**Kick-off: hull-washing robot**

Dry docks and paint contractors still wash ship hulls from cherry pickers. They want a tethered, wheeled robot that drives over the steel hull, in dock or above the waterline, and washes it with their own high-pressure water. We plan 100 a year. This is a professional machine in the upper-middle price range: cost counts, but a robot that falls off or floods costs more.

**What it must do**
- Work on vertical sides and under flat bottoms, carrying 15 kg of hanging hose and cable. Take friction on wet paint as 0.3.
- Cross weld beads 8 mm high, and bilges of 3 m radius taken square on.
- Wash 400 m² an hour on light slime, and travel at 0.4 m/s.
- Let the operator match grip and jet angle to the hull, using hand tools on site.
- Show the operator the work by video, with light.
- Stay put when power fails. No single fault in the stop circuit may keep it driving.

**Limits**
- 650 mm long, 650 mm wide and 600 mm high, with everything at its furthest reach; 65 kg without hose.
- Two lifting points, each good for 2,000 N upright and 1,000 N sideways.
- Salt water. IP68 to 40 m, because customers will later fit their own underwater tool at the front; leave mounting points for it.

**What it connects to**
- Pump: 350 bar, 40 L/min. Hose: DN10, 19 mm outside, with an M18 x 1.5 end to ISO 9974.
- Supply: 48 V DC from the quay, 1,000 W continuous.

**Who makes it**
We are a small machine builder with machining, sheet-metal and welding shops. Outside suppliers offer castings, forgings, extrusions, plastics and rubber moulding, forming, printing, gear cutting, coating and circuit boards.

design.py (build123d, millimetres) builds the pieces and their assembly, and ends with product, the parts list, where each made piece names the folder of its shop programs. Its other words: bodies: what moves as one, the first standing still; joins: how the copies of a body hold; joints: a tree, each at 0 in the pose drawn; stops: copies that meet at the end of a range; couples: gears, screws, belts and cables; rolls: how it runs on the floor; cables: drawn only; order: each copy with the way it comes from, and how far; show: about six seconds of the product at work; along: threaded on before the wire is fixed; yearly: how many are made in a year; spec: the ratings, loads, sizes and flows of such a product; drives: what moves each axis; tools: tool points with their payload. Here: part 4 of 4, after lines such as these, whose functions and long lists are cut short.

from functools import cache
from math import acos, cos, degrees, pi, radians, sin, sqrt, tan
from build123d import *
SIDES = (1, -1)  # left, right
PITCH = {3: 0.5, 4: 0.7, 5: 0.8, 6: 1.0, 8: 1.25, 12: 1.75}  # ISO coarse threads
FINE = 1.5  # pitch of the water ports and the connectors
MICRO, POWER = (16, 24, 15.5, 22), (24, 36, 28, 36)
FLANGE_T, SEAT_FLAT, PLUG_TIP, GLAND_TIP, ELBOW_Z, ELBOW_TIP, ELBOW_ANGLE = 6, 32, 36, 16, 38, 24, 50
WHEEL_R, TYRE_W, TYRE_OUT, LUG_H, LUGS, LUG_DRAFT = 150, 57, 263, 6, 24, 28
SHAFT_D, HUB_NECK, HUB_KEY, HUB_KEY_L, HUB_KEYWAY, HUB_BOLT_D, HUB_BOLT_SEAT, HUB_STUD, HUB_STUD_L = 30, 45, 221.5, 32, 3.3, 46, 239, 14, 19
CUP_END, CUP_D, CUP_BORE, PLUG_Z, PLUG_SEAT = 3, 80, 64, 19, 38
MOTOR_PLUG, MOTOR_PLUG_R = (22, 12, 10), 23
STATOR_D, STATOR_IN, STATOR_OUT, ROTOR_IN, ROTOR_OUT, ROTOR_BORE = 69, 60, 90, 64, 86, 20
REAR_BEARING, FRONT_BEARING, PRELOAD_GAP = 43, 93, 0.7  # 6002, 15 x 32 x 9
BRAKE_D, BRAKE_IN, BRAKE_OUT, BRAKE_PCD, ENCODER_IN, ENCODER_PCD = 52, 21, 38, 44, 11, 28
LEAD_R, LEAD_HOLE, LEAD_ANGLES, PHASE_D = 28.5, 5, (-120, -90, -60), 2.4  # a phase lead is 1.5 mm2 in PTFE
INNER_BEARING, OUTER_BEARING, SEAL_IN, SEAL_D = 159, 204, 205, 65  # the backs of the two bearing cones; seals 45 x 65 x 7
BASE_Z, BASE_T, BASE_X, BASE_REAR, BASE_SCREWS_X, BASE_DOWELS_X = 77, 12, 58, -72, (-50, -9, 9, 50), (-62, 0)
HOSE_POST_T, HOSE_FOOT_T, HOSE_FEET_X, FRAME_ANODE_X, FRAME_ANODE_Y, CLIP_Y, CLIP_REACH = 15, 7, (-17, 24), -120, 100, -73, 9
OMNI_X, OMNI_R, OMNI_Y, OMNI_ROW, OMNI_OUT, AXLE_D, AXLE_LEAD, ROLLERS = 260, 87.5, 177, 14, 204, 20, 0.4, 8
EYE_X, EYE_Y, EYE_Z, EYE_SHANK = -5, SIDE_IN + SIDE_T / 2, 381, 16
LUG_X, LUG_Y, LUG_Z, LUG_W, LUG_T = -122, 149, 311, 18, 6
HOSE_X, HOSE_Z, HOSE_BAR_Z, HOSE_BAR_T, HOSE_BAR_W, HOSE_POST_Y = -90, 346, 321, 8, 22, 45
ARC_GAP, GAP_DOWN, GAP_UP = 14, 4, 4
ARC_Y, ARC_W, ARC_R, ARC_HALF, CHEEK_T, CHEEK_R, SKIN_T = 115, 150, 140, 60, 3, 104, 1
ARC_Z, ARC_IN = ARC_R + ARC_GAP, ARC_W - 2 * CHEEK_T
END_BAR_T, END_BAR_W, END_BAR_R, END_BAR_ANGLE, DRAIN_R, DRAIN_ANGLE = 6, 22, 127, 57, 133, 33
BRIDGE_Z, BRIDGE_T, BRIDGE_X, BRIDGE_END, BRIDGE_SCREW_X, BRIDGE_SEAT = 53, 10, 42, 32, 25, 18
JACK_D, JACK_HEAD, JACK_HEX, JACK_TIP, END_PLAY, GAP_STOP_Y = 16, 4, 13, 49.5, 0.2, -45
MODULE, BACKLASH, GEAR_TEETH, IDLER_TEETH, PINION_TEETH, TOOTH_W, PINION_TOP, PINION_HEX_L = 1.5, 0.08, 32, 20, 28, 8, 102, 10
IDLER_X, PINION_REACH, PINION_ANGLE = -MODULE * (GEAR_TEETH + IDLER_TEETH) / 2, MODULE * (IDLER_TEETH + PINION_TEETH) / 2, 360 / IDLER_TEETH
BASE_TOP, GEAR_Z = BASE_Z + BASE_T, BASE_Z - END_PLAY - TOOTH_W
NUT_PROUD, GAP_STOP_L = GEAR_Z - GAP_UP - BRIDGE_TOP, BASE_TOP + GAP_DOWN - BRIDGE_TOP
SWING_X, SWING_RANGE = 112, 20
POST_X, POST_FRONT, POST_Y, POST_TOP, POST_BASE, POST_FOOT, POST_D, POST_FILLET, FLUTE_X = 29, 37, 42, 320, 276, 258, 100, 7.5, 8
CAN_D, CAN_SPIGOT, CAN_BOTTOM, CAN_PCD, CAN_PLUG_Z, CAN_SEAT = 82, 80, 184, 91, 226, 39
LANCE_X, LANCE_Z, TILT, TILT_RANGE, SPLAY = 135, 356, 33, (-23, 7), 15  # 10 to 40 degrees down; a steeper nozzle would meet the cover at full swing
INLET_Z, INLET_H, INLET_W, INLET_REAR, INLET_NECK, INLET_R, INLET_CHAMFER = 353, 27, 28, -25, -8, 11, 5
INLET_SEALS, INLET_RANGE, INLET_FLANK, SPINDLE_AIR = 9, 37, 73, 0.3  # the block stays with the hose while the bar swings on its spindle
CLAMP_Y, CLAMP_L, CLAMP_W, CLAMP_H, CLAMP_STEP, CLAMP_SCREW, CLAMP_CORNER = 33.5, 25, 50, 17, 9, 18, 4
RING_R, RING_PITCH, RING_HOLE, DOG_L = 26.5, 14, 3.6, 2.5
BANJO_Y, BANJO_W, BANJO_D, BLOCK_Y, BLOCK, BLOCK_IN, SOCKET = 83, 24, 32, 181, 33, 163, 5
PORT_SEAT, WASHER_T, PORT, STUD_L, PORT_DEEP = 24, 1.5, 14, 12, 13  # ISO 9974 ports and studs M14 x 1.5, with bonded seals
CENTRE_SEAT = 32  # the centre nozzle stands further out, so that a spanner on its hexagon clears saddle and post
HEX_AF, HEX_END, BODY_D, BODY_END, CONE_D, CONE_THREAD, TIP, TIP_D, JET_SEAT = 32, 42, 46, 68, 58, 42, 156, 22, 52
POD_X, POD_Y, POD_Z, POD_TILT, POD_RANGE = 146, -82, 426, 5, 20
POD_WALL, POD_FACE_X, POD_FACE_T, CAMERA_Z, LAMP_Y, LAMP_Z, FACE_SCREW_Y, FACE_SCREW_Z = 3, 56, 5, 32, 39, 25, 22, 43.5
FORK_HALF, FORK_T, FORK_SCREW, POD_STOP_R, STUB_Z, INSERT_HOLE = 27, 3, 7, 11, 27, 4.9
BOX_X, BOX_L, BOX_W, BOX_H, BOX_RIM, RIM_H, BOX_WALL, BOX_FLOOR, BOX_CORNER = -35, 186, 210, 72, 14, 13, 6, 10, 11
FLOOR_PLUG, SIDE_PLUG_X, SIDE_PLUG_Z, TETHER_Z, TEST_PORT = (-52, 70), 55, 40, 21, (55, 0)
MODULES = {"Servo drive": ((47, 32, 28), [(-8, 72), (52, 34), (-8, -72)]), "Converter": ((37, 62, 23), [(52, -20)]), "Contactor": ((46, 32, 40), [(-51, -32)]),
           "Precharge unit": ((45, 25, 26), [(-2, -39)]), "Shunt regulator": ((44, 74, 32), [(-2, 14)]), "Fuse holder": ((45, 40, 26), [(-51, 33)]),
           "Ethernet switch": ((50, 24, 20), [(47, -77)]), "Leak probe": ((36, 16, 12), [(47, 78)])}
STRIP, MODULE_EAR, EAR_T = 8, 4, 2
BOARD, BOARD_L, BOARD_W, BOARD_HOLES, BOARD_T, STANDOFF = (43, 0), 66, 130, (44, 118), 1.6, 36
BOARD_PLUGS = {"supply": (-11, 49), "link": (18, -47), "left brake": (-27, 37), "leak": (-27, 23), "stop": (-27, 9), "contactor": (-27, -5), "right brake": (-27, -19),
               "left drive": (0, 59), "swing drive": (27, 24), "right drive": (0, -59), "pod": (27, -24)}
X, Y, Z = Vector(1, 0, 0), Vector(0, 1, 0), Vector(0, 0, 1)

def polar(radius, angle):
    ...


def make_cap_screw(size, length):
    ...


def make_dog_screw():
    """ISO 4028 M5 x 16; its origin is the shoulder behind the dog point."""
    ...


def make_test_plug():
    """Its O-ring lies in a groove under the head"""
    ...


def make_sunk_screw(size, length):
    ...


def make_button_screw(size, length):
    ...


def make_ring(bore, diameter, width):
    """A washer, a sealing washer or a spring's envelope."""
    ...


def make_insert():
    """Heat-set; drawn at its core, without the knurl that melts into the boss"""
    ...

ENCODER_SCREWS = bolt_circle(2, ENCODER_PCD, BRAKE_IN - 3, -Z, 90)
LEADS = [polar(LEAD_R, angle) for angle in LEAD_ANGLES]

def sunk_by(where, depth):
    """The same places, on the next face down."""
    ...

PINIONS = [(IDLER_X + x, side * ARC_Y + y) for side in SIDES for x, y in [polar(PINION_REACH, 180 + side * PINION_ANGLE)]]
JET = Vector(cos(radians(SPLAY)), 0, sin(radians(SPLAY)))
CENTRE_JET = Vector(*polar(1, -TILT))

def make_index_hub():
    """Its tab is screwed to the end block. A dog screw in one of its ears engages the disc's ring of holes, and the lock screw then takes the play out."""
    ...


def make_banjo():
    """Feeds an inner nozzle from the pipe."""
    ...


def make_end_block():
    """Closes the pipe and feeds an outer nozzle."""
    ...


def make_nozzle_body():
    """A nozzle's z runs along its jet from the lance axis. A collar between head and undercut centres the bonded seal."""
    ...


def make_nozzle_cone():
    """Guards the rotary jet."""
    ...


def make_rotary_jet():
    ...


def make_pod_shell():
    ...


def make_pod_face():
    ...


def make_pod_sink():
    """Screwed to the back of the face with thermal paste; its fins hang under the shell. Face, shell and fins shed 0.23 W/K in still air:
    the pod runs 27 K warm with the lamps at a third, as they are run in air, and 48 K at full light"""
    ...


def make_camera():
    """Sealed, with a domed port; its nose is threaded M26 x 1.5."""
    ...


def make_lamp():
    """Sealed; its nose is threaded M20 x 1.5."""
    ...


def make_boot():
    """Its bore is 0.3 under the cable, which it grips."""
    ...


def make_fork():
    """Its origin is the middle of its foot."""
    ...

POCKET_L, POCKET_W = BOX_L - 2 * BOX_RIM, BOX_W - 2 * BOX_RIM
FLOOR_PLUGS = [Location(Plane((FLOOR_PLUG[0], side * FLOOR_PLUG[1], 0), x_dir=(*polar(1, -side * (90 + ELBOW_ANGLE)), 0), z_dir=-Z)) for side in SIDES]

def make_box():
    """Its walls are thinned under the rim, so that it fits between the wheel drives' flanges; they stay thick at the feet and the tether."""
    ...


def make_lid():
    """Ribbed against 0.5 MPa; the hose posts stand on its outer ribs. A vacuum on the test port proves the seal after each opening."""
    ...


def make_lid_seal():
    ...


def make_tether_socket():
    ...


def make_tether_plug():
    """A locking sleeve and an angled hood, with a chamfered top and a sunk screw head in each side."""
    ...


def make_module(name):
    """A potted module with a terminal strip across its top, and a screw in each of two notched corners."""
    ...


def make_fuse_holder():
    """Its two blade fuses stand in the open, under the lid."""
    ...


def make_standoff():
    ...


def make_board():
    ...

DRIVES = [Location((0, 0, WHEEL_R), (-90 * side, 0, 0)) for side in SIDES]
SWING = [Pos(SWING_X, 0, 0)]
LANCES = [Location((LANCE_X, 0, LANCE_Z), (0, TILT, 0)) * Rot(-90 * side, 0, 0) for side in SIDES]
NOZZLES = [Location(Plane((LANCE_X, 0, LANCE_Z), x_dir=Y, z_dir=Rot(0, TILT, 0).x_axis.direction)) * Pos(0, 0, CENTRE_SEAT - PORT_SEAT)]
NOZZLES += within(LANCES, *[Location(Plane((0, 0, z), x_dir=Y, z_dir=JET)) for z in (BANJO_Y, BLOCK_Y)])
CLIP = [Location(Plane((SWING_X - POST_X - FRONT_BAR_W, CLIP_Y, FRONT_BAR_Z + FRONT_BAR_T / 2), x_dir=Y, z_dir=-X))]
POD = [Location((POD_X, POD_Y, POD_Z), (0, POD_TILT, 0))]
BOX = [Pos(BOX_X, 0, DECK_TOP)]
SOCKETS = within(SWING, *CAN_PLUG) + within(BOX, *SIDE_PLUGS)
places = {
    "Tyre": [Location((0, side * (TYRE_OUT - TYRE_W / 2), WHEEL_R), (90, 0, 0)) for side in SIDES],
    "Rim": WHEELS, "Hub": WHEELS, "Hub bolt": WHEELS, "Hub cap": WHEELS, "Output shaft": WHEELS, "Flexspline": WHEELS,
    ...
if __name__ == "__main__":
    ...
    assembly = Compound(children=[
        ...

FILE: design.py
        *[at * make_banjo() for at in places["Banjo"]],  # Banjo
        *[at * make_end_block() for at in places["End block"]],  # End block
        *[at * make_index_hub() for at in places["Index hub"]],  # Index hub
        *[at * make_sunk_screw(4, 10) for at in places["Tab screw"]],  # Tab screw
        *[at * make_cap_screw(5, 16) for at in places["Lock screw"]],  # Lock screw
        *[at * make_dog_screw() for at in places["Dog screw"]],  # Dog screw
        *[at * make_nozzle_body() for at in places["Nozzle body"]],  # Nozzle body
        *[at * make_nozzle_cone() for at in places["Nozzle cone"]],  # Nozzle cone
        *[at * make_rotary_jet() for at in places["Rotary jet"]],  # Rotary jet
        *[at * make_ring(14.2, 22, WASHER_T) for at in places["Bonded seal"]],  # Bonded seal
        *[at * make_ring(14.2, 22, WASHER_T) for at in places["Jet seal"]],  # Jet seal
        *[at * make_fork() for at in places["Fork"]],  # Fork
        *[at * make_button_screw(4, 8) for at in places["Fork screw"]],  # Fork screw
        *[at * make_pod_shell() for at in places["Pod shell"]],  # Pod shell
        *[at * make_pod_face() for at in places["Pod face"]],  # Pod face
        *[at * make_pod_sink() for at in places["Pod heat sink"]],  # Pod heat sink
        *[at * make_button_screw(4, 12) for at in places["Sink screw"]],  # Sink screw
        *[at * make_insert() for at in places["Pod insert"]],  # Pod insert
        *[at * make_ring(4.3, 9, 0.5) for at in places["Pod washer"]],  # Pod washer
        *[at * make_button_screw(4, 8) for at in places["Pod pivot screw"]],  # Pod pivot screw
        *[at * make_button_screw(4, 8) for at in places["Pod stop screw"]],  # Pod stop screw
        *[at * make_button_screw(4, 10) for at in places["Face screw"]],  # Face screw
        *[at * make_camera() for at in places["Camera"]],  # Camera
        *[at * make_lamp() for at in places["Lamp"]],  # Lamp
        *[at * make_boot() for at in places["Cable boot"]],  # Cable boot
        *[at * make_box() for at in places["Box"]],  # Box
        *[at * make_lid() for at in places["Lid"]],  # Lid
        *[at * make_test_plug() for at in places["Test plug"]],  # Test plug
        *[at * make_lid_seal() for at in places["Lid seal"]],  # Lid seal
        *[at * make_cap_screw(4, 14) for at in places["Lid screw"]],  # Lid screw
        *[at * make_cap_screw(6, 30) for at in places["Box rear screw"]],  # Box rear screw
        *[at * make_sunk_screw(6, 25) for at in places["Box front screw"]],  # Box front screw
        *[at * make_tether_socket() for at in places["Tether socket"]],  # Tether socket
        *[at * make_tether_plug() for at in places["Tether plug"]],  # Tether plug
        *[at * make_cap_screw(4, 12) for at in places["Tether screw"]],  # Tether screw
        *[at * make_module("Servo drive") for at in places["Servo drive"]],  # Servo drive
        *[at * make_module("Converter") for at in places["Converter"]],  # Converter
        *[at * make_module("Contactor") for at in places["Contactor"]],  # Contactor
        *[at * make_module("Precharge unit") for at in places["Precharge unit"]],  # Precharge unit
        *[at * make_module("Shunt regulator") for at in places["Shunt regulator"]],  # Shunt regulator
        *[at * make_fuse_holder() for at in places["Fuse holder"]],  # Fuse holder
        *[at * make_module("Leak probe") for at in places["Leak probe"]],  # Leak probe
        *[at * make_cap_screw(3, 6) for at in places["Module screw"]],  # Module screw
        *[at * make_standoff() for at in places["Standoff"]],  # Standoff
        *[at * make_board() for at in places["Controller board"]],  # Controller board
        *[at * make_module("Ethernet switch") for at in places["Ethernet switch"]],  # Ethernet switch
        *[at * make_cap_screw(3, 6) for at in places["Board screw"]],  # Board screw
    ])


# ---------------------------------------------------------------- pieces

ALUMINIUM, STAINLESS = "aluminium 6061-T6", "stainless steel 316"
HARD_COAT, BLACK_COAT = "dark grey anodised aluminium", "black anodised aluminium"


def made(name, material=ALUMINIUM, finish=None, **more):
    return {name: {"folder": name.lower().replace(" ", "_"), "material": material, "finish": finish or ("stainless steel" if material == STAINLESS else "aluminium"), **more}}


def bought(name, sold_as, finish="stainless steel", **more):
    return {name: {"bought": sold_as, "finish": finish, **more}}


def thread(male, diameter, pitch, start, end):
    ends = [[0, 0, at] if isinstance(at, (int, float)) else list(at) for at in (start, end)]
    return {"male": male, "d": diameter, "pitch": pitch, "from": ends[0], "to": ends[1]}


def port_thread(root, way):
    return thread(False, PORT, FINE, root + way * PORT_SEAT, root + way * (PORT_SEAT - STUD_L))


SCREWS = {  # stainless A4-70, but for those of the gear, which are 12.9; all are set with thread-locker, like the lock nut, the hub bolts, the eyes and the nozzle cones
    "Hub cap screw": "ISO10642 M5x12", "Wave screw": "ISO4762 M4x10", "Cup screw": "ISO4762 M4x20",
    "Shell screw": "ISO4762 M5x20", "Gear screw": "ISO4762 M4x20", "Flexspline screw": "ISO4762 M6x14", "Brake screw": "ISO4762 M3x25",
    "Encoder screw": "ISO4762 M3x8", "Drive screw": "ISO4762 M8x35", "Omni screw": "ISO10642 M6x16", "Cover screw": "ISO7380 M4x10",
    "Base screw": "ISO4762 M6x35", "Rear bar screw": "ISO7380 M6x35", "Deck screw": "ISO4762 M8x30", "Arm screw": "ISO10642 M6x25",
    "Beam screw": "ISO10642 M8x50", "Leg screw": "ISO10642 M8x30", "Pillar foot screw": "ISO4762 M8x30", "Pillar top screw": "ISO10642 M8x35",
    "Post screw": "ISO10642 M6x35", "Brace screw": "ISO10642 M5x35", "Lug screw": "ISO4762 M8x30", "Hose bar screw": "ISO10642 M6x20",
    "Eye post screw": "ISO4762 M8x30", "Hose post screw": "ISO4762 M6x16", "Hose cap screw": "ISO4762 M5x20", "Clip screw": "ISO7380 M4x8",
    "Nose screw": "ISO10642 M6x25", "Bridge screw": "ISO4762 M5x16", "Can screw": "ISO4762 M4x16",
    "Actuator screw": "ISO4762 M4x16", "Stop screw": "ISO4762 M6x16", "Tee screw": "ISO4762 M5x50", "Clamp screw": "ISO4762 M5x35",
    "Rail screw": "ISO10642 M5x12", "Disc screw": "ISO10642 M3x10", "Tab screw": "ISO10642 M4x10", "Lock screw": "ISO4762 M5x16",
    "Fork screw": "ISO7380 M4x8", "Pod pivot screw": "ISO7380 M4x8", "Pod stop screw": "ISO7380 M4x8", "Face screw": "ISO7380 M4x10", "Sink screw": "ISO7380 M4x12",
    "Lid screw": "ISO4762 M4x14", "Box rear screw": "ISO4762 M6x30", "Box front screw": "ISO10642 M6x25", "Tether screw": "ISO4762 M4x12",
    "Module screw": "ISO4762 M3x6", "Board screw": "ISO4762 M3x6",
}
MOTOR = "frameless servo motor 48 V 400 W, 1.27 N m at 3000 rpm, 10 A, stator 69 x 30"
GEAR = "strain wave reducer set size 25, 100:1, 87 N m rated, 204 N m peak"
ACTUATOR = "servo actuator 48 V 100 W with strain wave reducer 100:1 and absolute encoder, 24 N m rated, 54 N m peak"
CONNECTOR = "wet-mate micro connector M16x1.5, 24 across flats, with face O-ring 17.5 x 1.5 and locking sleeve, keyed, 8 x 5 A, IP68"
DRIVE_CONNECTOR = "wet-mate connector M24x1.5, 36 across flats, with face O-ring 27 x 2, locking sleeve and right-angle plug, keyed, 3 x 30 A and 8 x 3 A, IP68"
TETHER_SET = "wet-mate power inlet socket and plug 48 V DC with face O-ring and locking sleeve, keyed, 2 x 40 A, Ethernet and stop loop, IP68"
OMNI = "double omni wheel 175 mm, 16 rollers, sealed bearings, bore 20, 160 kg"
ARC_MAGNET, NOSE_MAGNET = "NdFeB N52 arc magnet R139 x R117 x 18 degrees, epoxy coated", "NdFeB N52 block magnet, epoxy coated"
BRAKE, ENCODER = "spring-applied brake 24 V 7 W, 1.5 N m", "magnetic encoder 5 V, 17 bit, bore 8"
TAPER, RESIN, ANODE = "tapered roller bearing 30206, 30 x 62 x 17.25", "marine epoxy potting resin", "zinc anode 32 mm with M6 stud"
NBR = {"finish": "black rubber", "material": "rubber NBR"}

pieces = {
    **made("Cover", "ASA", "white plastic"),
    **made("Tyre", "rubber NR", "black rubber"),
    **made("Rim"), **made("Hub", STAINLESS), **made("Hub cap"), **made("Hub bolt", STAINLESS, threads=[thread(True, HUB_STUD, FINE, HUB_BOLT_SEAT - 2.65, HUB_BOLT_SEAT - HUB_STUD_L)]),
    **made("Bearing carrier", finish=HARD_COAT), **made("Motor shell", finish=HARD_COAT),
    **made("Motor shield", finish=HARD_COAT), **made("Motor cup", finish=HARD_COAT),
    **made("Output shaft", STAINLESS, threads=[thread(False, HUB_STUD, FINE, HUB_BOLT_SEAT - 0.5, HUB_BOLT_SEAT - HUB_STUD_L - 2)]),
    **made("Rotor shaft", "alloy steel 42CrMo4", "steel"), **made("Wheel inner spacer", STAINLESS),
    **made("Side plate"), **made("Base plate"), **made("Rear bar"), **made("Deck"), **made("Arm"), **made("Front beam"), **made("Leg"),
    **made("Axle", finish=HARD_COAT), **made("Omni cap"), **made("Pillar"), **made("Front bar"), **made("Eye post", finish=BLACK_COAT), **made("Tether lug", STAINLESS), **made("Lug spacer"),
    **made("Hose post"), **made("Hose bar"), **made("Hose cap"),
    **made("Yoke", "mild steel S235", "zinc steel"), **made("Magnet skin", STAINLESS), **made("Cheek", STAINLESS), **made("Case shim", STAINLESS), **made("End bar", STAINLESS), **made("Bridge"),
    **made("Jack nut", "phosphor bronze", "bronze", threads=[thread(False, 12, PITCH[12], -4, BRIDGE_T + NUT_PROUD)]),
    **made("Jack screw", STAINLESS, threads=[thread(True, 12, PITCH[12], JACK_TIP, GEAR_Z - 3.15)]), **made("Jack gear", finish=HARD_COAT), **made("Jack pinion", STAINLESS),
    **made("Jack idler", STAINLESS), **made("Guide rod", finish=HARD_COAT), **made("Nose cheek", STAINLESS),
    **made("Nose yoke", "mild steel S235", "zinc steel"), **made("Nose guard", STAINLESS), **made("Stop sleeve", STAINLESS), **made("Tee stub", STAINLESS),
    **made("Guide bush", "acetal (POM)", "white plastic"),
    **made("Swing post", finish=BLACK_COAT), **made("Swing can", finish=BLACK_COAT), **made("Swing shaft", STAINLESS),
    **made("Swing inner spacer", STAINLESS), **made("Swing outer spacer", STAINLESS),
    **made("Saddle"), **made("Clamp seat"), **made("Clamp cap"), **made("Rail"), **made("Index disc", STAINLESS), **made("Index hub"), **made("Lance pipe", STAINLESS),
    **made("Tee", STAINLESS, threads=[port_thread(CENTRE_JET * (CENTRE_SEAT - PORT_SEAT), CENTRE_JET)]), **made("Spindle", STAINLESS), **made("Inlet block", "phosphor bronze", "nickel"),
    **made("Banjo", STAINLESS, threads=[port_thread(Z * BANJO_Y, JET)]),
    **made("End block", STAINLESS, threads=[port_thread(Z * BLOCK_Y, JET)]),
    **made("Nozzle body", STAINLESS, threads=[thread(True, PORT, FINE, PORT_SEAT - 1, PORT_SEAT + WASHER_T - STUD_L), thread(True, CONE_THREAD, FINE, BODY_END + 2.5, BODY_END + 10)]),
    **made("Nozzle cone", threads=[thread(False, CONE_THREAD, FINE, BODY_END, BODY_END + 10)]),
    **made("Fork", "aluminium 5052-H32"), **made("Pod shell", "PA12", "black plastic"), **made("Pod face", finish=BLACK_COAT), **made("Pod heat sink", finish=BLACK_COAT),
    **made("Box", finish=HARD_COAT), **made("Lid", finish=HARD_COAT),
    **made("Controller board", "FR4", "green plastic"),

    **{name: {"bought": size, "finish": "blackened steel" if name in ("Gear screw", "Flexspline screw") else "stainless steel"} for name, size in SCREWS.items()},
    **bought("Wheel bolt", "wheel bolt M8 x 20 with a long socket head, stainless A4-80", material=STAINLESS, threads=[thread(True, 8, PITCH[8], 0, -20)]),
    **bought("Hub key", "parallel key DIN 6885 A 8 x 7 x 32", "steel"),
    **bought("Stator", MOTOR, "copper", grams=290), **bought("Rotor", MOTOR, "steel", grams=110),
    **bought("Circular spline", GEAR, "steel", grams=180), **bought("Flexspline", GEAR, "steel", grams=85), **bought("Wave generator", GEAR, "steel", grams=155),
    **bought("Brake", BRAKE, "blackened steel", grams=210, threads=[thread(False, 3, 0.5, at.position, at.position + Z * 7) for at in sunk_by(ENCODER_SCREWS, 3)]),
    **bought("Brake disc", BRAKE, "steel", grams=25),
    **bought("Encoder", ENCODER, "black plastic", grams=12), **bought("Encoder disc", ENCODER, "aluminium", grams=4),
    **bought("Wheel bearing inner", TAPER, "steel", grams=150), **bought("Wheel bearing outer", TAPER, "steel", grams=80),
    **bought("Rotor bearing inner", "BEARING 6002", "steel"), **bought("Rotor bearing outer", "BEARING 6002", "steel"),
    **bought("Swing bearing inner", "angular contact ball bearing 7204, 20 x 47 x 14", "steel", grams=35), **bought("Swing bearing outer", "angular contact ball bearing 7204, 20 x 47 x 14", "steel", grams=75),
    **bought("Preload spring", "disc spring for ball bearings 31.7 x 20.4 x 0.4", "blackened steel", material="spring steel", flexible=True),
    **bought("Jack circlip", "circlip DIN 471 16 x 1, stainless", material="stainless spring steel 301", flexible=True),
    **bought("Wheel seal", "radial shaft seal 45 x 65 x 7 NBR, pressure type for 1 MPa, stainless spring", **NBR), **bought("Swing seal", "radial shaft seal 25 x 37 x 7 NBR, pressure type for 1 MPa, stainless spring", **NBR),
    **bought("Wave key", "parallel key DIN 6885 A 4 x 4 x 12", "steel"), **bought("Brake key", "parallel key DIN 6885 A 4 x 4 x 10", "steel"), **bought("Swing key", "parallel key DIN 6885 A 5 x 5 x 20", "steel"),
    **bought("Lead bush", "cable grommet sleeve 5 x 2.6 x 15", "black rubber", material="silicone"),
    **bought("Wave washer plate", "shaft end washer 4.3 x 15 x 1.2"),
    **bought("Shell O-ring", "ORING 94x2", **NBR), **bought("Shield O-ring", "ORING 65x2", **NBR), **bought("Can O-ring", "ORING 76x2", **NBR), **bought("Hub O-ring", "ORING 42x2", **NBR),
    **bought("Swivel O-ring", "O-ring 8.5 x 2 NBR 90 Shore A", **NBR), **bought("Back-up ring", "scarf-cut back-up ring 8.8 x 12 x 1.3, PTFE", "white plastic", material="PTFE", flexible=True),
    **bought("Lid seal", "O-ring 214 x 3 NBR", **NBR),
    **bought("Socket", CONNECTOR, material=STAINLESS, grams=42, threads=[thread(True, MICRO[0], FINE, 0, -BOX_WALL)]), **bought("Plug", CONNECTOR, "black plastic", grams=22),
    **bought("Lead plug", CONNECTOR, "black plastic", grams=3),
    **bought("Drive socket", DRIVE_CONNECTOR, material=STAINLESS, grams=115, threads=[thread(True, POWER[0], FINE, 0, -BOX_FLOOR)]), **bought("Drive plug", DRIVE_CONNECTOR, "black plastic", grams=55),
    **bought("Penetrator", "potted cable penetrator M16x1.5 for 9 mm cable, 24 across flats, with face O-ring 17.5 x 1.5, IP68", material=STAINLESS, grams=38, threads=[thread(True, MICRO[0], FINE, 0, -6)]),
    **bought("Motor plug", "in-line motor connector, keyed, 3 x 30 A and 8 x 1 A", "yellow plastic", grams=6),
    **bought("Tether socket", TETHER_SET, material=STAINLESS, grams=110), **bought("Tether plug", TETHER_SET, grams=90),
    **bought("Omni wheel", OMNI, "black plastic", grams=620), **bought("Omni sleeve", OMNI, grams=100),
    **bought("Lifting eye", "long-shank eye bolt M12, stainless A4-70, 340 kg", material=STAINLESS, threads=[thread(True, 12, PITCH[12], 0, -17)]),
    **bought("North magnet", f"{ARC_MAGNET}, 53 long, north outside", "blackened steel", grams=351), **bought("South magnet", f"{ARC_MAGNET}, 53 long, south outside", "blackened steel", grams=351),
    **bought("Side magnet", f"{ARC_MAGNET}, 35 long, magnetised along the axis", "blackened steel", grams=232),  # its north faces the north magnet
    **bought("Nose pole magnet", f"{NOSE_MAGNET}, 70 x 55 x 25, magnetised through the 25", "blackened steel", grams=722),  # north and south face the hull in turn
    **bought("Nose side magnet", f"{NOSE_MAGNET}, 70 x 40 x 25, magnetised through the 40", "blackened steel", grams=525),
    **bought("Arc potting", RESIN, "black plastic", material="resin"), **bought("Nose potting", RESIN, "black plastic", material="resin"),
    **bought("Anode", ANODE, "zinc", material="zinc", threads=[thread(True, 6, 1, 0, -END_BAR_T)]), **bought("Frame anode", ANODE, "zinc", material="zinc", threads=[thread(True, 6, 1, 0, -END_BAR_T)]),
    **bought("Nose nut", "ISO4032 M6"), **bought("Gap stop", "shoulder screw ISO 7379 8 x 30, stainless A4", material=STAINLESS, threads=[thread(True, 6, 1, 0, -9.5)]),
    **bought("Swing actuator", ACTUATOR, "blackened steel", grams=620), **bought("Swing output", ACTUATOR, "steel", grams=90),
    **bought("Lock nut", "bearing nut KM4, M20 x 1", "steel", threads=[thread(False, 20, 1, 0, 6)]),
    **bought("Saddle dowel", "ISO2338 5x16"), **bought("Base dowel", "ISO2338 6x20"), **bought("Deck dowel", "ISO2338 6x20"),
    **bought("Stopper", "expander sealing plug 6 mm, stainless, 450 bar", material=STAINLESS),
    **bought("Dog screw", "dog-point set screw ISO 4028 M5 x 16, stainless A4", material=STAINLESS, threads=[thread(True, 5, PITCH[5], 0, 16 - DOG_L)]),
    **bought("Test plug", "screw plug M8 with O-ring, stainless A4", material=STAINLESS, threads=[thread(True, 8, PITCH[8], 0, -10)]),
    **bought("Cable clip", "P-clip for 4 mm cable", "black plastic", material="PA6"),
    **bought("Rotary jet", "long-range rotary jet nozzle 500 bar, narrow cone, with flow straightener, ceramic orifice 0.8, M14 x 1.5", material=STAINLESS, grams=170, threads=[thread(True, PORT, FINE, JET_SEAT, JET_SEAT + WASHER_T - STUD_L)]),
    **bought("Bonded seal", "bonded seal M14, stainless with NBR lip"), **bought("Jet seal", "bonded seal M14, stainless with NBR lip"),
    **bought("Pod insert", "INSERT M4x6", "brass"), **bought("Pod washer", "DIN137 M4"),
    **bought("Camera", "underwater IP camera 24 V 4 W with two lamp outlets, IP68, M26 x 1.5 nose", "dark grey plastic", grams=90, threads=[thread(True, 26, FINE, 0, 7)]),
    **bought("Lamp", "underwater LED lamp 24 V 5 W, dimmable, derating itself from 60 C, IP68, M20 x 1.5 nose", "aluminium", grams=30, threads=[thread(True, 20, FINE, 0, 7)]),
    **bought("Cable boot", "strain-relief grommet for 4 mm cable", "black rubber", material="rubber EPDM"),
    **bought("Servo drive", "servo drive 48 V, 15 A continuous, 30 A peak, CANopen, two-channel safe torque off", "blue plastic", grams=55),
    **bought("Converter", "quarter-brick DC converter 48 V to 24 V 75 W", "black plastic", grams=75),
    **bought("Contactor", "DC power relay 48 V 40 A, coil 24 V", "black plastic", grams=60),
    **bought("Precharge unit", "precharge unit 48 V with 47 ohm resistor and timer, control 24 V", "aluminium", grams=35),
    **bought("Shunt regulator", "shunt regulator 48 V, clamps at 54 V, 300 W on a cold plate", "aluminium", grams=110),
    **bought("Fuse holder", "two-way fuse holder with 58 V blade fuses, 30 A and 5 A", "black plastic", grams=45),
    **bought("Leak probe", "leak probe 5 V", "red plastic", grams=4),
    **bought("Ethernet switch", "three-port Ethernet switch 24 V 1 W with serial server", "green plastic", grams=18),
    **bought("Standoff", "hexagon spacer M3 x 36, male and female", "brass", material="brass C360", threads=[thread(True, 3, 0.5, 0, -5), thread(False, 3, 0.5, STANDOFF, STANDOFF - 8)]),
}


# ---------------------------------------------------------------- bodies and joins

def every(*names):
    return [f"{name}-{k + 1}" for name in names for k in range(len(places[name]))]


def of(side, *names):
    """The copies on the left (0) or on the right (1)."""
    return [copy for name in names for half in [len(places[name]) // 2] for copy in every(name)[side * half:(side + 1) * half]]


def nozzles(*numbers):
    return [f"{name}-{n}" for n in numbers for name in ("Bonded seal", "Nozzle body", "Jet seal", "Rotary jet", "Nozzle cone")]


def swivel_seal(number):
    return [f"Swivel O-ring-{number}", f"Back-up ring-{number}"]


HAND, ARC_MAGNETS = ("left", "right"), ("South magnet", "Side magnet", "North magnet")
bodies = {"frame": ["Base plate-1"], "bar": [
    *every("Swing shaft", "Swing output", "Swing bearing inner", "Swing inner spacer", "Lock nut", "Swing key", "Saddle", "Saddle dowel", "Stop sleeve", "Stop screw", "Tee", "Tee stub", "Tee screw",
           "Spindle", "Stopper", "Clamp seat", "Clamp cap", "Clamp screw", "Rail", "Rail screw", "Index disc", "Disc screw", "Fork", "Fork screw", "Pod stop screw"),
    *swivel_seal(1), *swivel_seal(2), *nozzles(1)],
    "inlet": ["Inlet block-1"],
    "pod": every("Pod shell", "Pod face", "Pod heat sink", "Sink screw", "Pod insert", "Pod washer", "Pod pivot screw", "Face screw", "Camera", "Lamp", "Cable boot")}
joins = [[ring, "Swing shaft-1", "press"] for ring in every("Swing bearing inner")] + [[seat, "Swing post-1", "press"] for seat in every("Swing bearing outer", "Swing seal")]
joins += [["Saddle dowel-1", "Swing shaft-1", "press"], ["Swing key-1", "Swing shaft-1", "press"], ["Cable boot-1", "Pod shell-1", "snap"]]
joins += [[insert, "Pod shell-1", "press"] for insert in every("Pod insert")]  # set hot: their knurls melt into the nylon
joins += [[stub, "Tee-1", "weld"] for stub in every("Tee stub")] + [["Spindle-1", "Tee-1", "braze"]] + [[plug, "Tee-1", "press"] for plug in every("Stopper")]
joins += [[block, "Nose yoke-1", "glue"] for block in every("Nose pole magnet", "Nose side magnet", "Nose potting")] + [["Nose guard-1", "Nose potting-1", "glue"]]
joins += [[cheek, other, kind] for cheek in every("Nose cheek") for other, kind in (("Nose guard-1", "weld"), ("Nose potting-1", "glue"))]
for k, hand in enumerate(HAND):
    n = k + 1
    bodies[f"{hand} wheel"] = of(k, "Output shaft", "Wheel bearing inner", "Wheel inner spacer", "Flexspline", "Flexspline screw", "Hub", "Hub key", "Hub bolt", "Hub O-ring",
                                 "Rim", "Tyre", "Wheel bolt", "Hub cap", "Hub cap screw")
    bodies[f"{hand} rotor"] = of(k, "Rotor shaft", "Rotor", "Rotor bearing inner", "Wave generator", "Wave key", "Brake key", "Wave washer plate", "Wave screw", "Brake disc", "Encoder disc")
    bodies[f"{hand} omni"] = of(k, "Omni wheel")
    bodies[f"{hand} jack"] = of(k, "Jack screw", "Jack gear")
    for gear, clip in zip(("pinion", "idler"), of(k, "Jack circlip")):
        bodies[f"{hand} {gear}"] = [f"Jack {gear}-{n}", clip]
        joins += [[clip, f"Jack {gear}-{n}", "snap"]]
    bodies[f"{hand} arc"] = of(k, "Yoke", *ARC_MAGNETS, "Arc potting", "Magnet skin", "Cheek", "Case shim", "End bar", "Anode", "Bridge screw", "Bridge", "Jack nut", "Guide rod", "Gap stop")
    bodies[f"{hand} lance"] = of(k, "Lance pipe", "Banjo", "End block", "Index hub", "Tab screw", "Lock screw") + swivel_seal(n + 2) + nozzles(2 * n, 2 * n + 1)
    bodies[f"{hand} dog"] = of(k, "Dog screw")
    for name, seat, kind in (
            ("Tyre", "Rim", "overmould"), ("Hub key", "Output shaft", "press"), ("Deck dowel", "Side plate", "press"),
            ("Wheel bearing inner", "Output shaft", "press"), ("Wheel bearing outer", "Bearing carrier", "press"), ("Wheel seal", "Bearing carrier", "press"),
            ("Jack gear", "Jack screw", "glue"), ("Guide rod", "Bridge", "press"), ("Arc potting", "Yoke", "glue"), ("Arc potting", "Magnet skin", "glue"), ("Cheek", "Arc potting", "glue"),
            ("Motor plug", "Motor cup", "glue"), ("Lead bush", "Motor shield", "press"), ("Stator", "Motor shell", "glue"), ("Rotor", "Rotor shaft", "glue"), ("Rotor bearing inner", "Rotor shaft", "press"),
            ("Wave key", "Rotor shaft", "press"), ("Brake key", "Rotor shaft", "press"), ("Brake disc", "Rotor shaft", "glue"), ("Encoder disc", "Rotor shaft", "glue"),
            *[(name, "Yoke", "glue") for name in ARC_MAGNETS], ("Cheek", "Magnet skin", "weld"), ("Jack nut", "Bridge", "press"),  # welds: TIG
            ("Banjo", "Lance pipe", "weld"), ("End block", "Lance pipe", "weld")):
        joins += [[copy, f"{seat}-{n}", kind] for copy in of(k, name)]
    joins += [[bar, cheek, "weld"] for bar in of(k, "End bar") for cheek in of(k, "Cheek")]
    joins += [[f"Rotor bearing outer-{2 * n}", f"Motor shell-{n}", "glue"]]
joins += [[copy, "Base plate-1", "press"] for copy in every("Guide bush", "Base dowel")]

JACK_LEAD, DOG_FREE, DOG_OUT = -PITCH[12] / 360, 4 * 360, 18 * 360
JACK_TURN = [gap / JACK_LEAD for gap in (GAP_UP, -GAP_DOWN)]
joints = [
    {"name": "swing", "type": "hinge", "on": "frame", "moves": "bar", "at": [SWING_X, 0, POST_TOP], "axis": [0, 0, 1], "range": [-SWING_RANGE, SWING_RANGE]},
    {"name": "pod tilt", "type": "hinge", "on": "bar", "moves": "pod", "at": [POD_X, POD_Y, POD_Z], "axis": [0, 1, 0], "range": [-POD_RANGE, POD_RANGE], "holds_by": ["Pod washer-1", "Fork-1"]},
    {"name": "inlet swivel", "type": "hinge", "on": "bar", "moves": "inlet", "at": [SWING_X, 0, INLET_Z], "axis": [0, 0, 1], "range": [-INLET_RANGE, INLET_RANGE], "holds_by": "load"},  # the hose turns it
]
couples, drives = [], [{"joint": "swing", "by": ["Swing actuator-1", "Swing output-1"], "rated": 24, "peak": 54, "speed": 180}]
stops = [{"joint": "pod tilt", "at": end, "between": ["Pod shell-1", "Pod stop screw-1"]} for end in (-POD_RANGE, POD_RANGE)]
stops += [{"joint": "inlet swivel", "at": -side * INLET_RANGE, "between": ["Inlet block-1", "Tee-1"]} for side in SIDES]

for k, (hand, side) in enumerate(zip(HAND, SIDES)):
    n = k + 1
    joints += [
        {"name": f"{hand} wheel", "type": "hinge", "on": "frame", "moves": f"{hand} wheel", "at": [0, side * OUTER_BEARING, WHEEL_R], "axis": [0, 1, 0]},
        {"name": f"{hand} rotor", "type": "hinge", "on": "frame", "moves": f"{hand} rotor", "at": [0, side * FRONT_BEARING, WHEEL_R], "axis": [0, 1, 0]},
        {"name": f"{hand} omni", "type": "hinge", "on": "frame", "moves": f"{hand} omni", "at": [OMNI_X, side * OMNI_Y, OMNI_R], "axis": [0, 1, 0]},
        {"name": f"{hand} pinion", "type": "hinge", "on": "frame", "moves": f"{hand} pinion", "at": [*PINIONS[k], BASE_Z], "axis": [0, 0, 1],
         "range": [turn * GEAR_TEETH / PINION_TEETH for turn in JACK_TURN]},
        {"name": f"{hand} idler", "type": "hinge", "on": "frame", "moves": f"{hand} idler", "at": [IDLER_X, side * ARC_Y, BASE_Z], "axis": [0, 0, 1]},
        {"name": f"{hand} jack", "type": "hinge", "on": "frame", "moves": f"{hand} jack", "at": [0, side * ARC_Y, BASE_Z], "axis": [0, 0, 1], "range": JACK_TURN},
        {"name": f"{hand} magnet gap", "type": "slide", "on": "frame", "moves": f"{hand} arc", "at": [0, side * ARC_Y, BASE_Z], "axis": [0, 0, 1], "range": [-GAP_DOWN, GAP_UP]},
        {"name": f"{hand} lance tilt", "type": "hinge", "on": "bar", "moves": f"{hand} lance", "at": [LANCE_X, side * CLAMP_Y, LANCE_Z], "axis": [0, 1, 0], "range": list(TILT_RANGE),
         "holds_by": [f"Lock screw-{n}", f"Index disc-{n}"], "after": {f"{hand} dog": DOG_FREE}},
        {"name": f"{hand} dog", "type": "screw", "on": f"{hand} lance", "moves": f"{hand} dog", "at": list(places["Dog screw"][k].position), "axis": [0, side, 0], "pitch": PITCH[5],
         "range": [0, DOG_OUT], "comes_out": True},
    ]
    couples += [{"follows": f"{hand} rotor", "drive": f"{hand} wheel", "ratio": -100, "between": [f"Wave generator-{n}", f"Flexspline-{n}"], "unit": True},
                {"follows": f"{hand} idler", "drive": f"{hand} pinion", "ratio": -PINION_TEETH / IDLER_TEETH, "between": [f"Jack idler-{n}", f"Jack pinion-{n}"]},
                {"follows": f"{hand} jack", "drive": f"{hand} idler", "ratio": -IDLER_TEETH / GEAR_TEETH, "between": [f"Jack gear-{n}", f"Jack idler-{n}"]},
                {"follows": f"{hand} magnet gap", "drive": f"{hand} jack", "ratio": JACK_LEAD, "between": [f"Jack nut-{n}", f"Jack screw-{n}"]}]
    drives += [{"joint": f"{hand} wheel", "by": [f"Stator-{n}", f"Rotor-{n}"], "rated": 87, "peak": 204, "speed": 180, "brake": True}]
    stops += [{"joint": f"{hand} lance tilt", "at": end, "between": [f"Lock screw-{n}", f"Index disc-{n}"]} for end in TILT_RANGE]
    stops += [{"joint": f"{hand} magnet gap", "at": -GAP_DOWN, "between": [f"Gap stop-{n}", "Base plate-1"]},
              {"joint": f"{hand} magnet gap", "at": GAP_UP, "between": [f"Jack nut-{n}", f"Jack gear-{n}"]},
              {"joint": f"{hand} dog", "at": 0, "between": [f"Dog screw-{n}", f"Index disc-{n}"]}]


# ---------------------------------------------------------------- order of assembly

def put(copies, way=None, travel=0):
    copies = [copies] if isinstance(copies, str) else copies
    return [{"put": copies, "from": [round(v, 5) for v in way], "travel": travel} if way else {"put": copies}]


def placed(copy):
    name, _, number = copy.rpartition("-")
    return places[name][int(number) - 1]


def along_axis(copies, travel=None):
    """Each comes in along its own z, as a screw does; those that lie the same way share a step."""
    steps = {}
    for copy in copies:
        way = tuple(round(v, 5) + 0.0 for v in placed(copy).z_axis.direction)
        steps.setdefault((copy.rpartition("-")[0], way), []).append(copy)
    return [step for (name, way), some in steps.items() for step in put(some, way, travel or int(SCREWS[name].rpartition("x")[2]) + 2)]


def group(name, *steps):
    return [{"group": name, "steps": [step for some in steps for step in some]}]


def poured(copies):
    return [{"put": copies, "in_place": "poured"}]


def drive_unit(k):
    """Each ring with an interference is pressed home by itself, so no press acts through balls or rollers."""
    hand, out = HAND[k], Y * SIDES[k]
    one = lambda *names: of(k, *names)
    bearing = lambda which: [one("Rotor bearing inner")[which], one("Rotor bearing outer")[which]]
    key = lambda name, way: [{"put": [copy], "path": [list(placed(copy).x_axis.direction * 4.5), list(way * 40)]} for copy in one(name)]
    (inner_cone, outer_cone), (inner_cup, outer_cup) = one("Wheel bearing inner"), one("Wheel bearing outer")
    return [
        *group(f"{hand} output", put(one("Output shaft")), put(inner_cone, out, 90), put(one("Wheel inner spacer"), out, 70)),
        *group(f"{hand} armature", put(one("Rotor shaft")), put(one("Rotor"), -out, 80), put(bearing(0), -out, 45), put(bearing(1), out, 35)),
        *group(f"{hand} shield", put(one("Motor shield")), put(one("Lead bush"), out, 25), put(one("Preload spring"), out, 20), put(one("Shield O-ring")[0], -out, 10), put(one("Shield O-ring")[1], out, 10)),
        *group(f"{hand} cup", put(one("Motor cup")), along_axis(one("Penetrator"), 12), put(one("Motor plug"), out, 45)),
        *group(f"{hand} motor", put(one("Motor shell")), put(one("Stator"), -out, 45), put(f"@{hand} armature", -out, 80),
               put(f"@{hand} shield", -out, 50), key("Brake key", -out), put(one("Brake", "Brake disc"), -out, 30), along_axis(one("Brake screw")),
               put(one("Encoder", "Encoder disc"), -out, 15), along_axis(one("Encoder screw")),
               key("Wave key", out), put(one("Wave generator"), out, 25), put(one("Wave washer plate"), out, 10), along_axis(one("Wave screw")),
               put(one("Shell O-ring"), out, 20)),
        *group(f"{hand} side plate", put(one("Side plate")), put(one("Deck dowel"), Z, 15), put(one("Eye post"), Z, 20), along_axis(one("Eye post screw")),
               put(one("Lug spacer"), -out, 20), put(one("Tether lug"), -out, 20), along_axis(one("Lug screw"))),
        *group(f"{hand} side", put(one("Bearing carrier")), put(inner_cup, -out, 75), put(outer_cup, out, 40), put(f"@{hand} output", -out, 140), put(outer_cone, out, 55), key("Hub key", out),
               put(one("Wheel seal")[0], out, 45), put(one("Wheel seal")[1], out, 40),
               put(one("Circular spline"), -out, 15), along_axis(one("Gear screw")), put(one("Flexspline"), -out, 45), along_axis(one("Flexspline screw")),
               put(f"@{hand} motor", -out, 30), along_axis(one("Shell screw"), 120), put(f"@{hand} cup", -out, 40), along_axis(one("Cup screw")),
               put(f"@{hand} side plate", out, 115), along_axis(one("Drive screw"))),
        *group(f"{hand} hub bolt", put(one("Hub bolt")), put(one("Hub O-ring"), out, 10)),
    ]


def magnet_unit(k):
    hand = HAND[k]
    one = lambda *names: of(k, *names)
    blocks = [step for copy in one(*ARC_MAGNETS) for step in put(copy, -placed(copy).y_axis.direction, 25)]  # a jig holds each until the glue has set
    return [
        *group(f"{hand} array", put(one("Yoke")), blocks),
        *group(f"{hand} bridge", put(one("Bridge")), put(one("Jack nut"), -Z, 20), put(one("Guide rod"), Z, 15)),
        *group(f"{hand} arc", put(one("Magnet skin")), put(one("Cheek")[0], -Y, 20), put(one("Cheek")[1], Y, 20), along_axis(one("End bar"), 20), put(f"@{hand} array", Z, 100), poured(one("Arc potting")),
               put(f"@{hand} bridge", Z, 100), put(one("Case shim"), Z, 100), along_axis(one("Bridge screw")), along_axis(one("Anode"), 10)),
    ]


def lance_unit(k):
    out = Y * SIDES[k]
    return group(f"{HAND[k]} lance", put(of(k, "Lance pipe")), put(of(k, "Banjo"), out, 110), put(of(k, "End block"), out, 15), put(swivel_seal(k + 3)[1], -out, 15), put(swivel_seal(k + 3)[0], -out, 15))


def wheel_unit(k):
    out = Y * SIDES[k]
    return [*put(of(k, "Hub"), out, 40), *put(f"@{HAND[k]} hub bolt", out, 30), *put(f"@{HAND[k]} wheel", out, 60), *along_axis(of(k, "Wheel bolt"), 22),
            *put(of(k, "Hub cap"), out, 30), *along_axis(of(k, "Hub cap screw"))]


swing_bearing = lambda n: [f"Swing bearing inner-{n}", f"Swing bearing outer-{n}"]
order = [
    *drive_unit(0), *drive_unit(1), *magnet_unit(0), *magnet_unit(1), *lance_unit(0), *lance_unit(1),
    *group("box", put("Box-1"), along_axis(every("Socket")[1:] + every("Drive socket"), 12), along_axis(every("Tether socket"), 15), along_axis(every("Tether screw")),
           put(every(*MODULES), Z, 70), along_axis(every("Module screw")), put(every("Standoff"), Z, 70),
           put("Controller board-1", Z, 50), along_axis(every("Board screw")), put("Lid seal-1", Z, 10), put("Lid-1", Z, 20), along_axis(every("Lid screw")),
           put("Test plug-1", Z, 12), put(every("Hose post"), Z, 15), along_axis(every("Hose post screw"))),
    *group("nose array", put("Nose yoke-1"), put(every("Nose pole magnet"), -Z, 30), put(every("Nose side magnet"), -Z, 30)),
    *group("nose magnet", put("Nose guard-1"), put("Nose cheek-1", Y, 20), put("Nose cheek-2", -Y, 20), put("@nose array", Z, 60), poured(["Nose potting-1"])),
    *group("nose", put("Front beam-1"), put("Leg-1", Y, 20), along_axis(of(0, "Leg screw")), put("Axle-1", -Y, 80), put("Leg-2", -Y, 80), along_axis(of(1, "Leg screw")),
           put("@nose magnet", -Z, 30), along_axis(every("Nose screw")), along_axis(every("Nose nut"), 10)),
    *group("chassis", put("@box"), put("Deck-1", -Z, 30), along_axis(every("Box front screw")), put(every("Pillar"), Z, 20), along_axis(every("Pillar foot screw")),
           put(every("Arm"), -Z, 20), along_axis(every("Arm screw")), put("@nose", -Z, 20), along_axis(every("Beam screw"))),
    *group("magnet base", put("Base plate-1"), along_axis(every("Base dowel"), 15), put(every("Guide bush"), -Z, 25), put(every("Jack screw"), Z, 60), put(every("Jack gear"), -Z, 35),
           put(every("Jack idler"), -Z, 30), put(every("Jack pinion"), -Z, 40), put(every("Jack circlip"), Z, 25), put("@left arc", -Z, 40), put("@right arc", -Z, 40), put(every("Gap stop"), Z, 45)),
    *group("can", put("Swing can-1"), put("Can O-ring-1", Z, 10), along_axis(["Socket-1"], 12), put("Lead plug-1", -Y, 8)),
    *group("swing shaft", put("Swing shaft-1"), put("Saddle dowel-1", Z, 15)),  # the dowel is pressed into the bare shaft, with an anvil under its flange
    *group("swing unit", put("Swing post-1"), put("Swing seal-1", Z, 15), put(swing_bearing(1), -Z, 60), put("Swing outer spacer-1", -Z, 45), put("@swing shaft", Z, 85), put("Swing inner spacer-1", -Z, 55),
           put(swing_bearing(2), -Z, 50), put("Lock nut-1", -Z, 35), [{"put": ["Swing key-1"], "path": [[5, 0, 0], [0, 0, -30]]}], put(["Swing actuator-1", "Swing output-1"], -Z, 35),
           along_axis(every("Actuator screw")), put("@can", -Z, 80), along_axis(every("Can screw")), put("Front bar-1", Z, 40), along_axis(every("Post screw", "Brace screw")),
           put("Cable clip-1", -X, 10), along_axis(["Clip screw-1"])),
    *[step for k, hand in enumerate(HAND) for step in group(f"{hand} wheel", put(of(k, "Rim")), put(of(k, "Tyre"), Y, 60))],  # the tyre is vulcanised on its rim
    *group("manifold", put("Tee-1"), along_axis(every("Tee stub"), 10), put("Spindle-1", -Z, 35), along_axis(every("Stopper"), 10),
           *[put(ring, -Z, 35) for ring in (*reversed(swivel_seal(1)), *swivel_seal(2))], put("Inlet block-1", -Z, 35), put("@left lance", Y, 20), put("@right lance", -Y, 20)),
    *group("left rail", put("Rail-1"), put("Index disc-1", Y, 15), along_axis(of(0, "Disc screw")[:2])),
    *group("right rail", put("Rail-2"), put("Index disc-2", -Y, 15), along_axis(of(1, "Disc screw")[:2])),
    *group("optics", put("Pod face-1"), put(every("Camera", "Lamp"), -POD[0].x_axis.direction, 15)),
    *group("pod", put("Pod shell-1"), along_axis(every("Pod insert"), 25), along_axis(["Cable boot-1"], 12), put("@optics", POD[0].x_axis.direction, 70), along_axis(every("Face screw")),
           put("Pod heat sink-1", -POD[0].z_axis.direction, 20), along_axis(every("Sink screw"))),
    *group("spray bar", put("Saddle-1"), put("Stop sleeve-1", -Z, 15), along_axis(["Stop screw-1"]), put(every("Clamp seat"), Z, 20), put("@manifold", Z, 40),
           put(every("Clamp cap"), Z, 20), along_axis(every("Clamp screw")), [{"put": [f"@{hand} rail"], "path": [[-50, 0, 0], [0, 0, 60]]} for hand in HAND],
           along_axis(every("Rail screw") + every("Disc screw")[2::3]), put(every("Index hub"), -LANCES[0].x_axis.direction, 45), along_axis(every("Tab screw", "Lock screw")), along_axis(every("Dog screw"), 18),
           along_axis(every("Bonded seal"), 10), along_axis(every("Nozzle body"), 15), along_axis(every("Jet seal"), 30), along_axis(every("Rotary jet"), 40), along_axis(every("Nozzle cone"), 90),
           put("Fork-1", Z, 20), along_axis(every("Fork screw")), put("@pod", Z, 40), along_axis(every("Pod washer"), 10), along_axis(every("Pod pivot screw", "Pod stop screw"))),
    *put("@magnet base"), *put("@left side", Y, 200), *put("Rear bar-1", -Y, 20), *put("@right side", -Y, 200), *along_axis(every("Base screw", "Rear bar screw")),
    *put("@chassis", Z, 220), *along_axis(every("Deck screw", "Box rear screw")),
    *put("@swing unit", Z, 130), *along_axis(every("Pillar top screw")), *along_axis(every("Plug"), 16),
    {"put": every("Drive plug"), "path": [[0, 0, -16], [-100, 0, 0]]}, *along_axis(every("Frame anode"), 10),
    *put("Cover-1", Z, 210), *along_axis(every("Cover screw")), *put(every("Lifting eye"), Z, 70), *along_axis(["Tether plug-1"], 20),
    *put("Hose bar-1", Z, 20), *along_axis(every("Hose bar screw")), *put("Hose cap-1", Z, 20), *along_axis(every("Hose cap screw")),
    *put("@spray bar", Z, 100), *along_axis(every("Tee screw")),  # these two screws free the whole bar, and with it the cover
    *[step for k, side in enumerate(SIDES) for step in put(of(k, "Omni wheel", "Omni sleeve"), Y * side, 60)], *along_axis(every("Omni cap"), 10), *along_axis(every("Omni screw")),
    *wheel_unit(0), *wheel_unit(1),
]


# ---------------------------------------------------------------- cables

BEND = 3.2  # of a cable, in diameters


def cable(diameter, colour, *corners, frame=Location(), on_pod=0):
    """Runs straight from corner to corner, and round each with its least radius, or with the one that follows the corner's coordinates. Its last corners may ride on the pod."""
    at = [(frame * Pos(*tuple(corner)[:3])).position for corner in corners]
    legs = [(b - a).normalized() for a, b in zip(at, at[1:])]
    points = [(0, at[0], legs[0])]
    for k, (before, after) in enumerate(zip(legs, legs[1:]), 1):
        turn, radius = before.get_angle(after), (*corners[k], BEND * diameter)[3]
        if turn > 1:
            start, inward, steps = at[k] - before * radius * tan(radians(turn / 2)), (after - before * before.dot(after)).normalized(), 1 + int(turn / 30)
            for along, across in (polar(1, turn * step / steps) for step in range(steps + 1)):
                points += [(k, start + (before * across + inward * (1 - along)) * radius, before * along + inward * across)]
    points += [(len(legs), at[-1], legs[-1])]
    points = points[:1] + [this for this, following in zip(points[1:], points[2:]) if min((following[1] - this[1]).length, (this[1] - at[0]).length) > 1] + points[-1:]
    return {"d": diameter, "finish": f"{colour} rubber",
            "through": [["pod" if k >= len(at) - on_pod else "frame", [round(v, 2) for v in point], [round(v, 3) for v in way]] for k, point, way in points]}


def wire(diameter, colour, start, end, *via, frame=BOX[0]):
    """A cable between two terminals."""
    return cable(diameter, colour, *start, *via, *reversed(end), frame=frame)


def terminal(point, way):
    """Where a cable starts, and its first corner."""
    return Vector(point), Vector(point) + way


def strip(module, y, reach):
    """A terminal on a module's strip; the cable leaves toward +x or -x."""
    x0, y0, height = module
    return terminal((x0 + (STRIP if reach > 0 else -STRIP) / 2, y0 + y, BOX_FLOOR + height - STRIP / 2), X * reach)


def board_plug(name, reach):
    return terminal(Vector(*BOARD, BOX_FLOOR + STANDOFF + BOARD_T) + BOARD_PLUGS[name], Z * (7 + reach))


def inlet(y, z, reach):
    return terminal((10 - BOX_L / 2, y, TETHER_Z + z), X * reach)


def floor_pin(side, x, y, reach):
    return terminal((FLOOR_PLUG[0] + x, side * (FLOOR_PLUG[1] + y), BOX_FLOOR), Z * reach)


def wall_pin(side, x, reach):
    return terminal((SIDE_PLUG_X + x, side * POCKET_W / 2, SIDE_PLUG_Z), Y * -side * reach)


def motor_pin(y, z, reach):
    """A terminal of the plug in a drive's cup: the penetrator's cores come from -x, the leads leave toward +x."""
    return terminal(((MOTOR_PLUG[0] if reach > 0 else -MOTOR_PLUG[0]) / 2, MOTOR_PLUG_R + y, z), X * reach)


def in_pod(x, y, z):
    return tuple((POD[0] * Pos(x, y, z)).position)


# Rails: 48 V 30 A from the surface supply, through tether, 30 A fuse and contactor to the shunt regulator's terminals, and from there to the three servo drives
#        (a wheel takes 10 A, and 23 A at its peak; the swing 3 A). The precharge unit charges the drives, and then closes the contactor.
#        Going down a wall, the shunt regulator burns up to 200 W into the box's wet floor.
#        24 V 3 A from the converter, behind the 5 A fuse, to the controller board; it makes 5 V 0.5 A and 3.3 V 0.3 A.
# Wheel motors: servo drives 1 and 3, three leads of 1.5 mm2 each, floor sockets, drive cables. Their encoders (5 V) go to the same drives by cores of their own.
#        The drives' current limits hold the two wheels' summed torque to 174 N m, a pull of 1160 N; the peak is there for turning, one wheel against the other.
#        The inertial sensor stops them when the nose rises by 2 degrees against the way driven. A safety line on the eyes backs the magnets up.
# Brakes (24 V 0.3 A each): outputs of the board, by the drive cables. Swing actuator and its encoder: servo drive 2, left wall socket, swing cable.
# Stop button on the console: two loops through the tether, each of which holds a relay on the board. Either relay takes a safe-torque-off channel from all three drives,
#        and the supply from both brakes and the contactor; the board compares them. A third contact of the button opens the pump's dump valve on the quay.
# On the board, plugs of one series and pin count share their pin-out: supply XA 2, stop XA 4, link PH 4, pod XH 4, leak probe XH 3, brakes and contactor XH 2, drives XH 5.
# Each drive has a five-core cable from the board: CAN, ground and both safe-torque-off channels. Leak probe: input of the board.
# Camera: 24 V 0.2 A from the board and Ethernet from the switch. Lamps: 24 V 0.4 A on a pair of their own, which the board switches and dims. Right wall socket, pod cable.
LEFT_DRIVE, SWING_DRIVE, RIGHT_DRIVE, CONVERTER, CONTACTOR, PRECHARGE, SHUNT, FUSES, SWITCH, PROBE = [(*spot, size[2]) for size, spots in MODULES.values() for spot in spots]
WALL_PLUGS, CLIP_EYE = [(at * Pos(0, 0, PLUG_TIP)).position for at in SOCKETS[1:]], (CLIP[0] * Pos(CLIP_REACH, 0, 3.2)).position
PHASES = ("brown", "black", "orange")
cables = [
    # 48 V
    wire(3.5, "red", inlet(4, 4, 7), strip(FUSES, -8, -8)), wire(3.5, "red", strip(FUSES, -8, 12), strip(CONTACTOR, 12, 12)),
    wire(3.5, "red", strip(CONTACTOR, 6, 2), strip(SHUNT, -30, -3), (-33, -23, 44)), wire(3.5, "black", inlet(0, -5, 3), strip(SHUNT, -14, -13)),
    wire(3, "red", strip(SHUNT, 32, -3), strip(LEFT_DRIVE, -12, -13), (-49, 23, 45)), wire(3, "black", strip(SHUNT, 27, -4), strip(LEFT_DRIVE, -7, -7), (-33, 37, 58)),
    wire(3, "red", strip(SHUNT, -33, 13), strip(RIGHT_DRIVE, 12, 8)), wire(3, "black", strip(SHUNT, -28, 17), strip(RIGHT_DRIVE, 7, 12)),
    wire(2, "red", strip(SHUNT, 12, 1), strip(SWING_DRIVE, -8, -1)), wire(2, "black", strip(SHUNT, 16, 1), strip(SWING_DRIVE, -4, -1)),
    # Precharge: across the contactor, its coil, and the board's command
    wire(1.6, "red", strip(CONTACTOR, -2, 14), strip(PRECHARGE, 8, -2)), wire(1.6, "red", strip(CONTACTOR, -7, 14), strip(PRECHARGE, 0, -2)),
    wire(2, "grey", strip(CONTACTOR, -12, 16), strip(PRECHARGE, -6, -3)), wire(2, "grey", board_plug("contactor", 32), strip(PRECHARGE, 0, 9), (5, -21, 41)),
    # 24 V
    wire(2, "red", strip(FUSES, 4, 2), strip(CONVERTER, 20, -2), (-2, 20, 45)), wire(2, "black", strip(SHUNT, -20, 8), strip(CONVERTER, 14, -2)),
    wire(2.5, "grey", strip(CONVERTER, 27, -4), board_plug("supply", 16), (2, 33, 48)),
    # Stop loops; CAN and safe torque off; brakes; leak probe
    wire(2.5, "grey", inlet(0, 6, 2), board_plug("stop", 13)),
    wire(2.5, "grey", board_plug("left drive", 18), strip(LEFT_DRIVE, 0, 5)), wire(2.5, "grey", board_plug("right drive", 18), strip(RIGHT_DRIVE, -4, 6)),
    wire(2.5, "grey", board_plug("swing drive", 13), strip(SWING_DRIVE, 12, -12), (48, 74, 47)),
    wire(2, "grey", board_plug("left brake", 10), floor_pin(1, -6, 0, 4), (-26, 56, 45)), wire(2, "grey", board_plug("right brake", 11), floor_pin(-1, -6, 0, 16)),
    wire(2, "grey", board_plug("leak", 9), strip(PROBE, 0, -5), (27, 66, 50)),
    # Ethernet, and the board's link to it
    wire(3, "blue", inlet(-4, 4, 4), strip(SWITCH, -6, -5), (-33, -20, 56)), wire(3, "blue", strip(SWITCH, 7, 13), wall_pin(-1, 3, 4)),
    wire(2.5, "grey", board_plug("link", 12), strip(SWITCH, 4, -12), (43, -64, 57)),
    # Swing: in the box, outside, and the actuator's lead, which is long enough to draw the can off
    wire(4, "black", strip(SWING_DRIVE, 10, 24), wall_pin(1, 0, 4)),
    wire(6, "black", terminal(WALL_PLUGS[0], Y * 21), terminal((SWING_X, CAN_SEAT + PLUG_TIP, CAN_PLUG_Z), Y * 79), frame=Location()),
    cable(3.5, "black", (0, 29.5, CAN_PLUG_Z - 7), (0, 29.5, 208), (24, 13, 203), (24, -11, 203), (8, -28, 203), (0, -22, 203), frame=SWING[0]),
    # Pod: in the box; up through the clip, then a free loop of 240, which spans 177 at most
    wire(2.5, "grey", board_plug("pod", 11), wall_pin(-1, -3, 3), (65, -43, 60)),
    cable(4, "light grey", *terminal(WALL_PLUGS[1], Y * -14), (CLIP_EYE.X, -147, 290), (CLIP_EYE.X, CLIP_EYE.Y, 290), (CLIP_EYE.X, CLIP_EYE.Y, 335, 40),
          (*in_pod(-150, 0, STUB_Z), 35), in_pod(POD_FACE_X - 40, 0, STUB_Z), on_pod=2),
]
for side, driver, drive in zip(SIDES, (LEFT_DRIVE, RIGHT_DRIVE), DRIVES):
    elbow, camera = BOX[0] * FLOOR_PLUGS[side < 0] * Pos(ELBOW_TIP, 0, ELBOW_Z), POD_FACE_X - 40
    cables += [
        # Phases and encoder in the box; the drive cable, whose loop lets its plug come off
        *[wire(PHASE_D, colour, strip(driver, side * (12 - 4 * k), -17), floor_pin(side, 0, 6 - 4 * k, 4)) for k, colour in enumerate(PHASES)],
        wire(2.5, "grey", strip(driver, 0, -18), floor_pin(side, 0, -6, 4)),
        wire(9, "black", terminal(elbow.position, elbow.x_axis.direction * 38), terminal((-PLUG_SEAT - GLAND_TIP, side * PLUG_Z, WHEEL_R), X * -18), (-143, -side * 36, 21), frame=Location()),
        # In the cup: the penetrator's cores, then phases, brake and encoder, which run half way round, so that the cup comes off before it is unplugged
        *[wire(PHASE_D, colour, terminal((6 - PLUG_SEAT, *start), X * reach), motor_pin(*pin, -6), *via, frame=drive)
          for colour, start, reach, pin, via in zip((*PHASES, "grey"), ((3, 16), (-2, 15), (3, 20), (-2, 19)), (6, 8, 6, 5), ((1, 11), (-4, 11), (1, 15), (-4, 15)), ((), (), (), [(-21, 8, 16)]))],
        *[wire(PHASE_D, colour, motor_pin(*pin), terminal((*lead, STATOR_IN), Z * (turn - STATOR_IN)), *via, frame=drive)
          for colour, lead, pin, turn, via in zip(PHASES, LEADS, ((-2, 11, 7), (1, 11, 14), (2, 15, 13)), (17, 12, 9), ([(20, 8, 17), (19, -11, 16)], (), ()))],
        wire(2, "grey", motor_pin(-2, 15, 3), terminal((*polar(23, -35), BRAKE_IN), Z * -11), (25, 12, 17), frame=drive),
        wire(2, "grey", terminal((-8, MOTOR_PLUG_R - MOTOR_PLUG[1] / 2, 12), Y * -2), terminal((13, -5, 14.5), Y * -7), (-16, -11, 13), frame=drive),
        # A lamp's lead
        cable(2.5, "black", (camera, side * 8, CAMERA_Z - 2), (camera - 20, side * 8, CAMERA_Z - 2), (POD_FACE_X - 28, side * LAMP_Y, LAMP_Z), (POD_FACE_X - 24, side * LAMP_Y, LAMP_Z), frame=POD[0], on_pod=4),
    ]

# At this height the bar washes in air, on a hull in dock or above the waterline; for work under water the deck and the front beam take a lower tool.
WATER_BAR, WATER_IN = 350, [SWING_X + INLET_REAR + 2, 0, INLET_Z]
JET_TIPS = [[round(v, 2) for v in (at * Pos(0, 0, TIP - 3)).position] for at in NOZZLES]

product = {
    "name": "Wheeled magnetic hull-cleaning crawler",
    "yearly": 100,
    "pieces": pieces, "bodies": bodies, "joins": joins, "joints": joints, "stops": stops, "couples": couples, "drives": drives, "cables": cables, "order": order,
    "rolls": {"along": [1, 0, 0], "wheels": [["left wheel", "Tyre-1"], ["right wheel", "Tyre-2"], ["left omni", "Omni wheel-1"], ["right omni", "Omni wheel-2"]]},
    "show": [{"move": {"roll": roll, "swing": way * SWING_RANGE, "inlet swivel": -way * SWING_RANGE}, "seconds": seconds} for roll, way, seconds in ((150, 1, 1.2), (400, -1, 1.8), (650, 1, 1.8))],
    "tools": [{"on": "Nozzle cone-1", "at": JET_TIPS[0], "payload_kg": 0},
              {"on": "Hose bar-1", "at": [HOSE_X, 0, HOSE_Z], "payload_kg": 15}],  # hose and tether, though the tether's share hangs on the lugs
    "spec": {
        "grams": 50000,
        "volts": 48, "watts": 1000, "ip": 68,
        "loads": [{"on": "Lifting eye-1", "newtons": 2000, "way": [0, 0, 1]}, {"on": "Lifting eye-2", "newtons": 1000, "way": [-1, 0, 0], "at": [EYE_X, -EYE_Y, EYE_Z]},  # hoisted along a wall
                  {"on": "Tether lug-1", "newtons": 580, "way": [-1, 0, 0], "at": [LUG_X, LUG_Y, LUG_Z]}, {"on": "Tether lug-2", "newtons": 320, "way": [0, 1, 0], "at": [LUG_X, -LUG_Y, LUG_Z]},
                  {"on": "Hose bar-1", "newtons": 1160, "way": [-1, 0, 0]},  # tether or hose snagged, at the drives' current limit
                  {"on": "Yoke-1", "newtons": 3000}, {"on": "Yoke-2", "newtons": 3000}, {"on": "Nose yoke-1", "newtons": 3400},  # the magnets passing over a weld
                  {"on": "Cheek-1", "newtons": 3000, "way": [0, 0, 1], "at": [0, ARC_Y - ARC_IN / 2, ARC_GAP]},  # an arc riding over a stud on one cheek
                  {"joint": "left wheel", "newton_metres": 87}, {"in": "Lance pipe-1", "bar": WATER_BAR}],
        "flows": [{"of": "water", "bar": WATER_BAR, "in": WATER_IN, "out": tip, "bore": 0.7} for tip in JET_TIPS],
    },
}
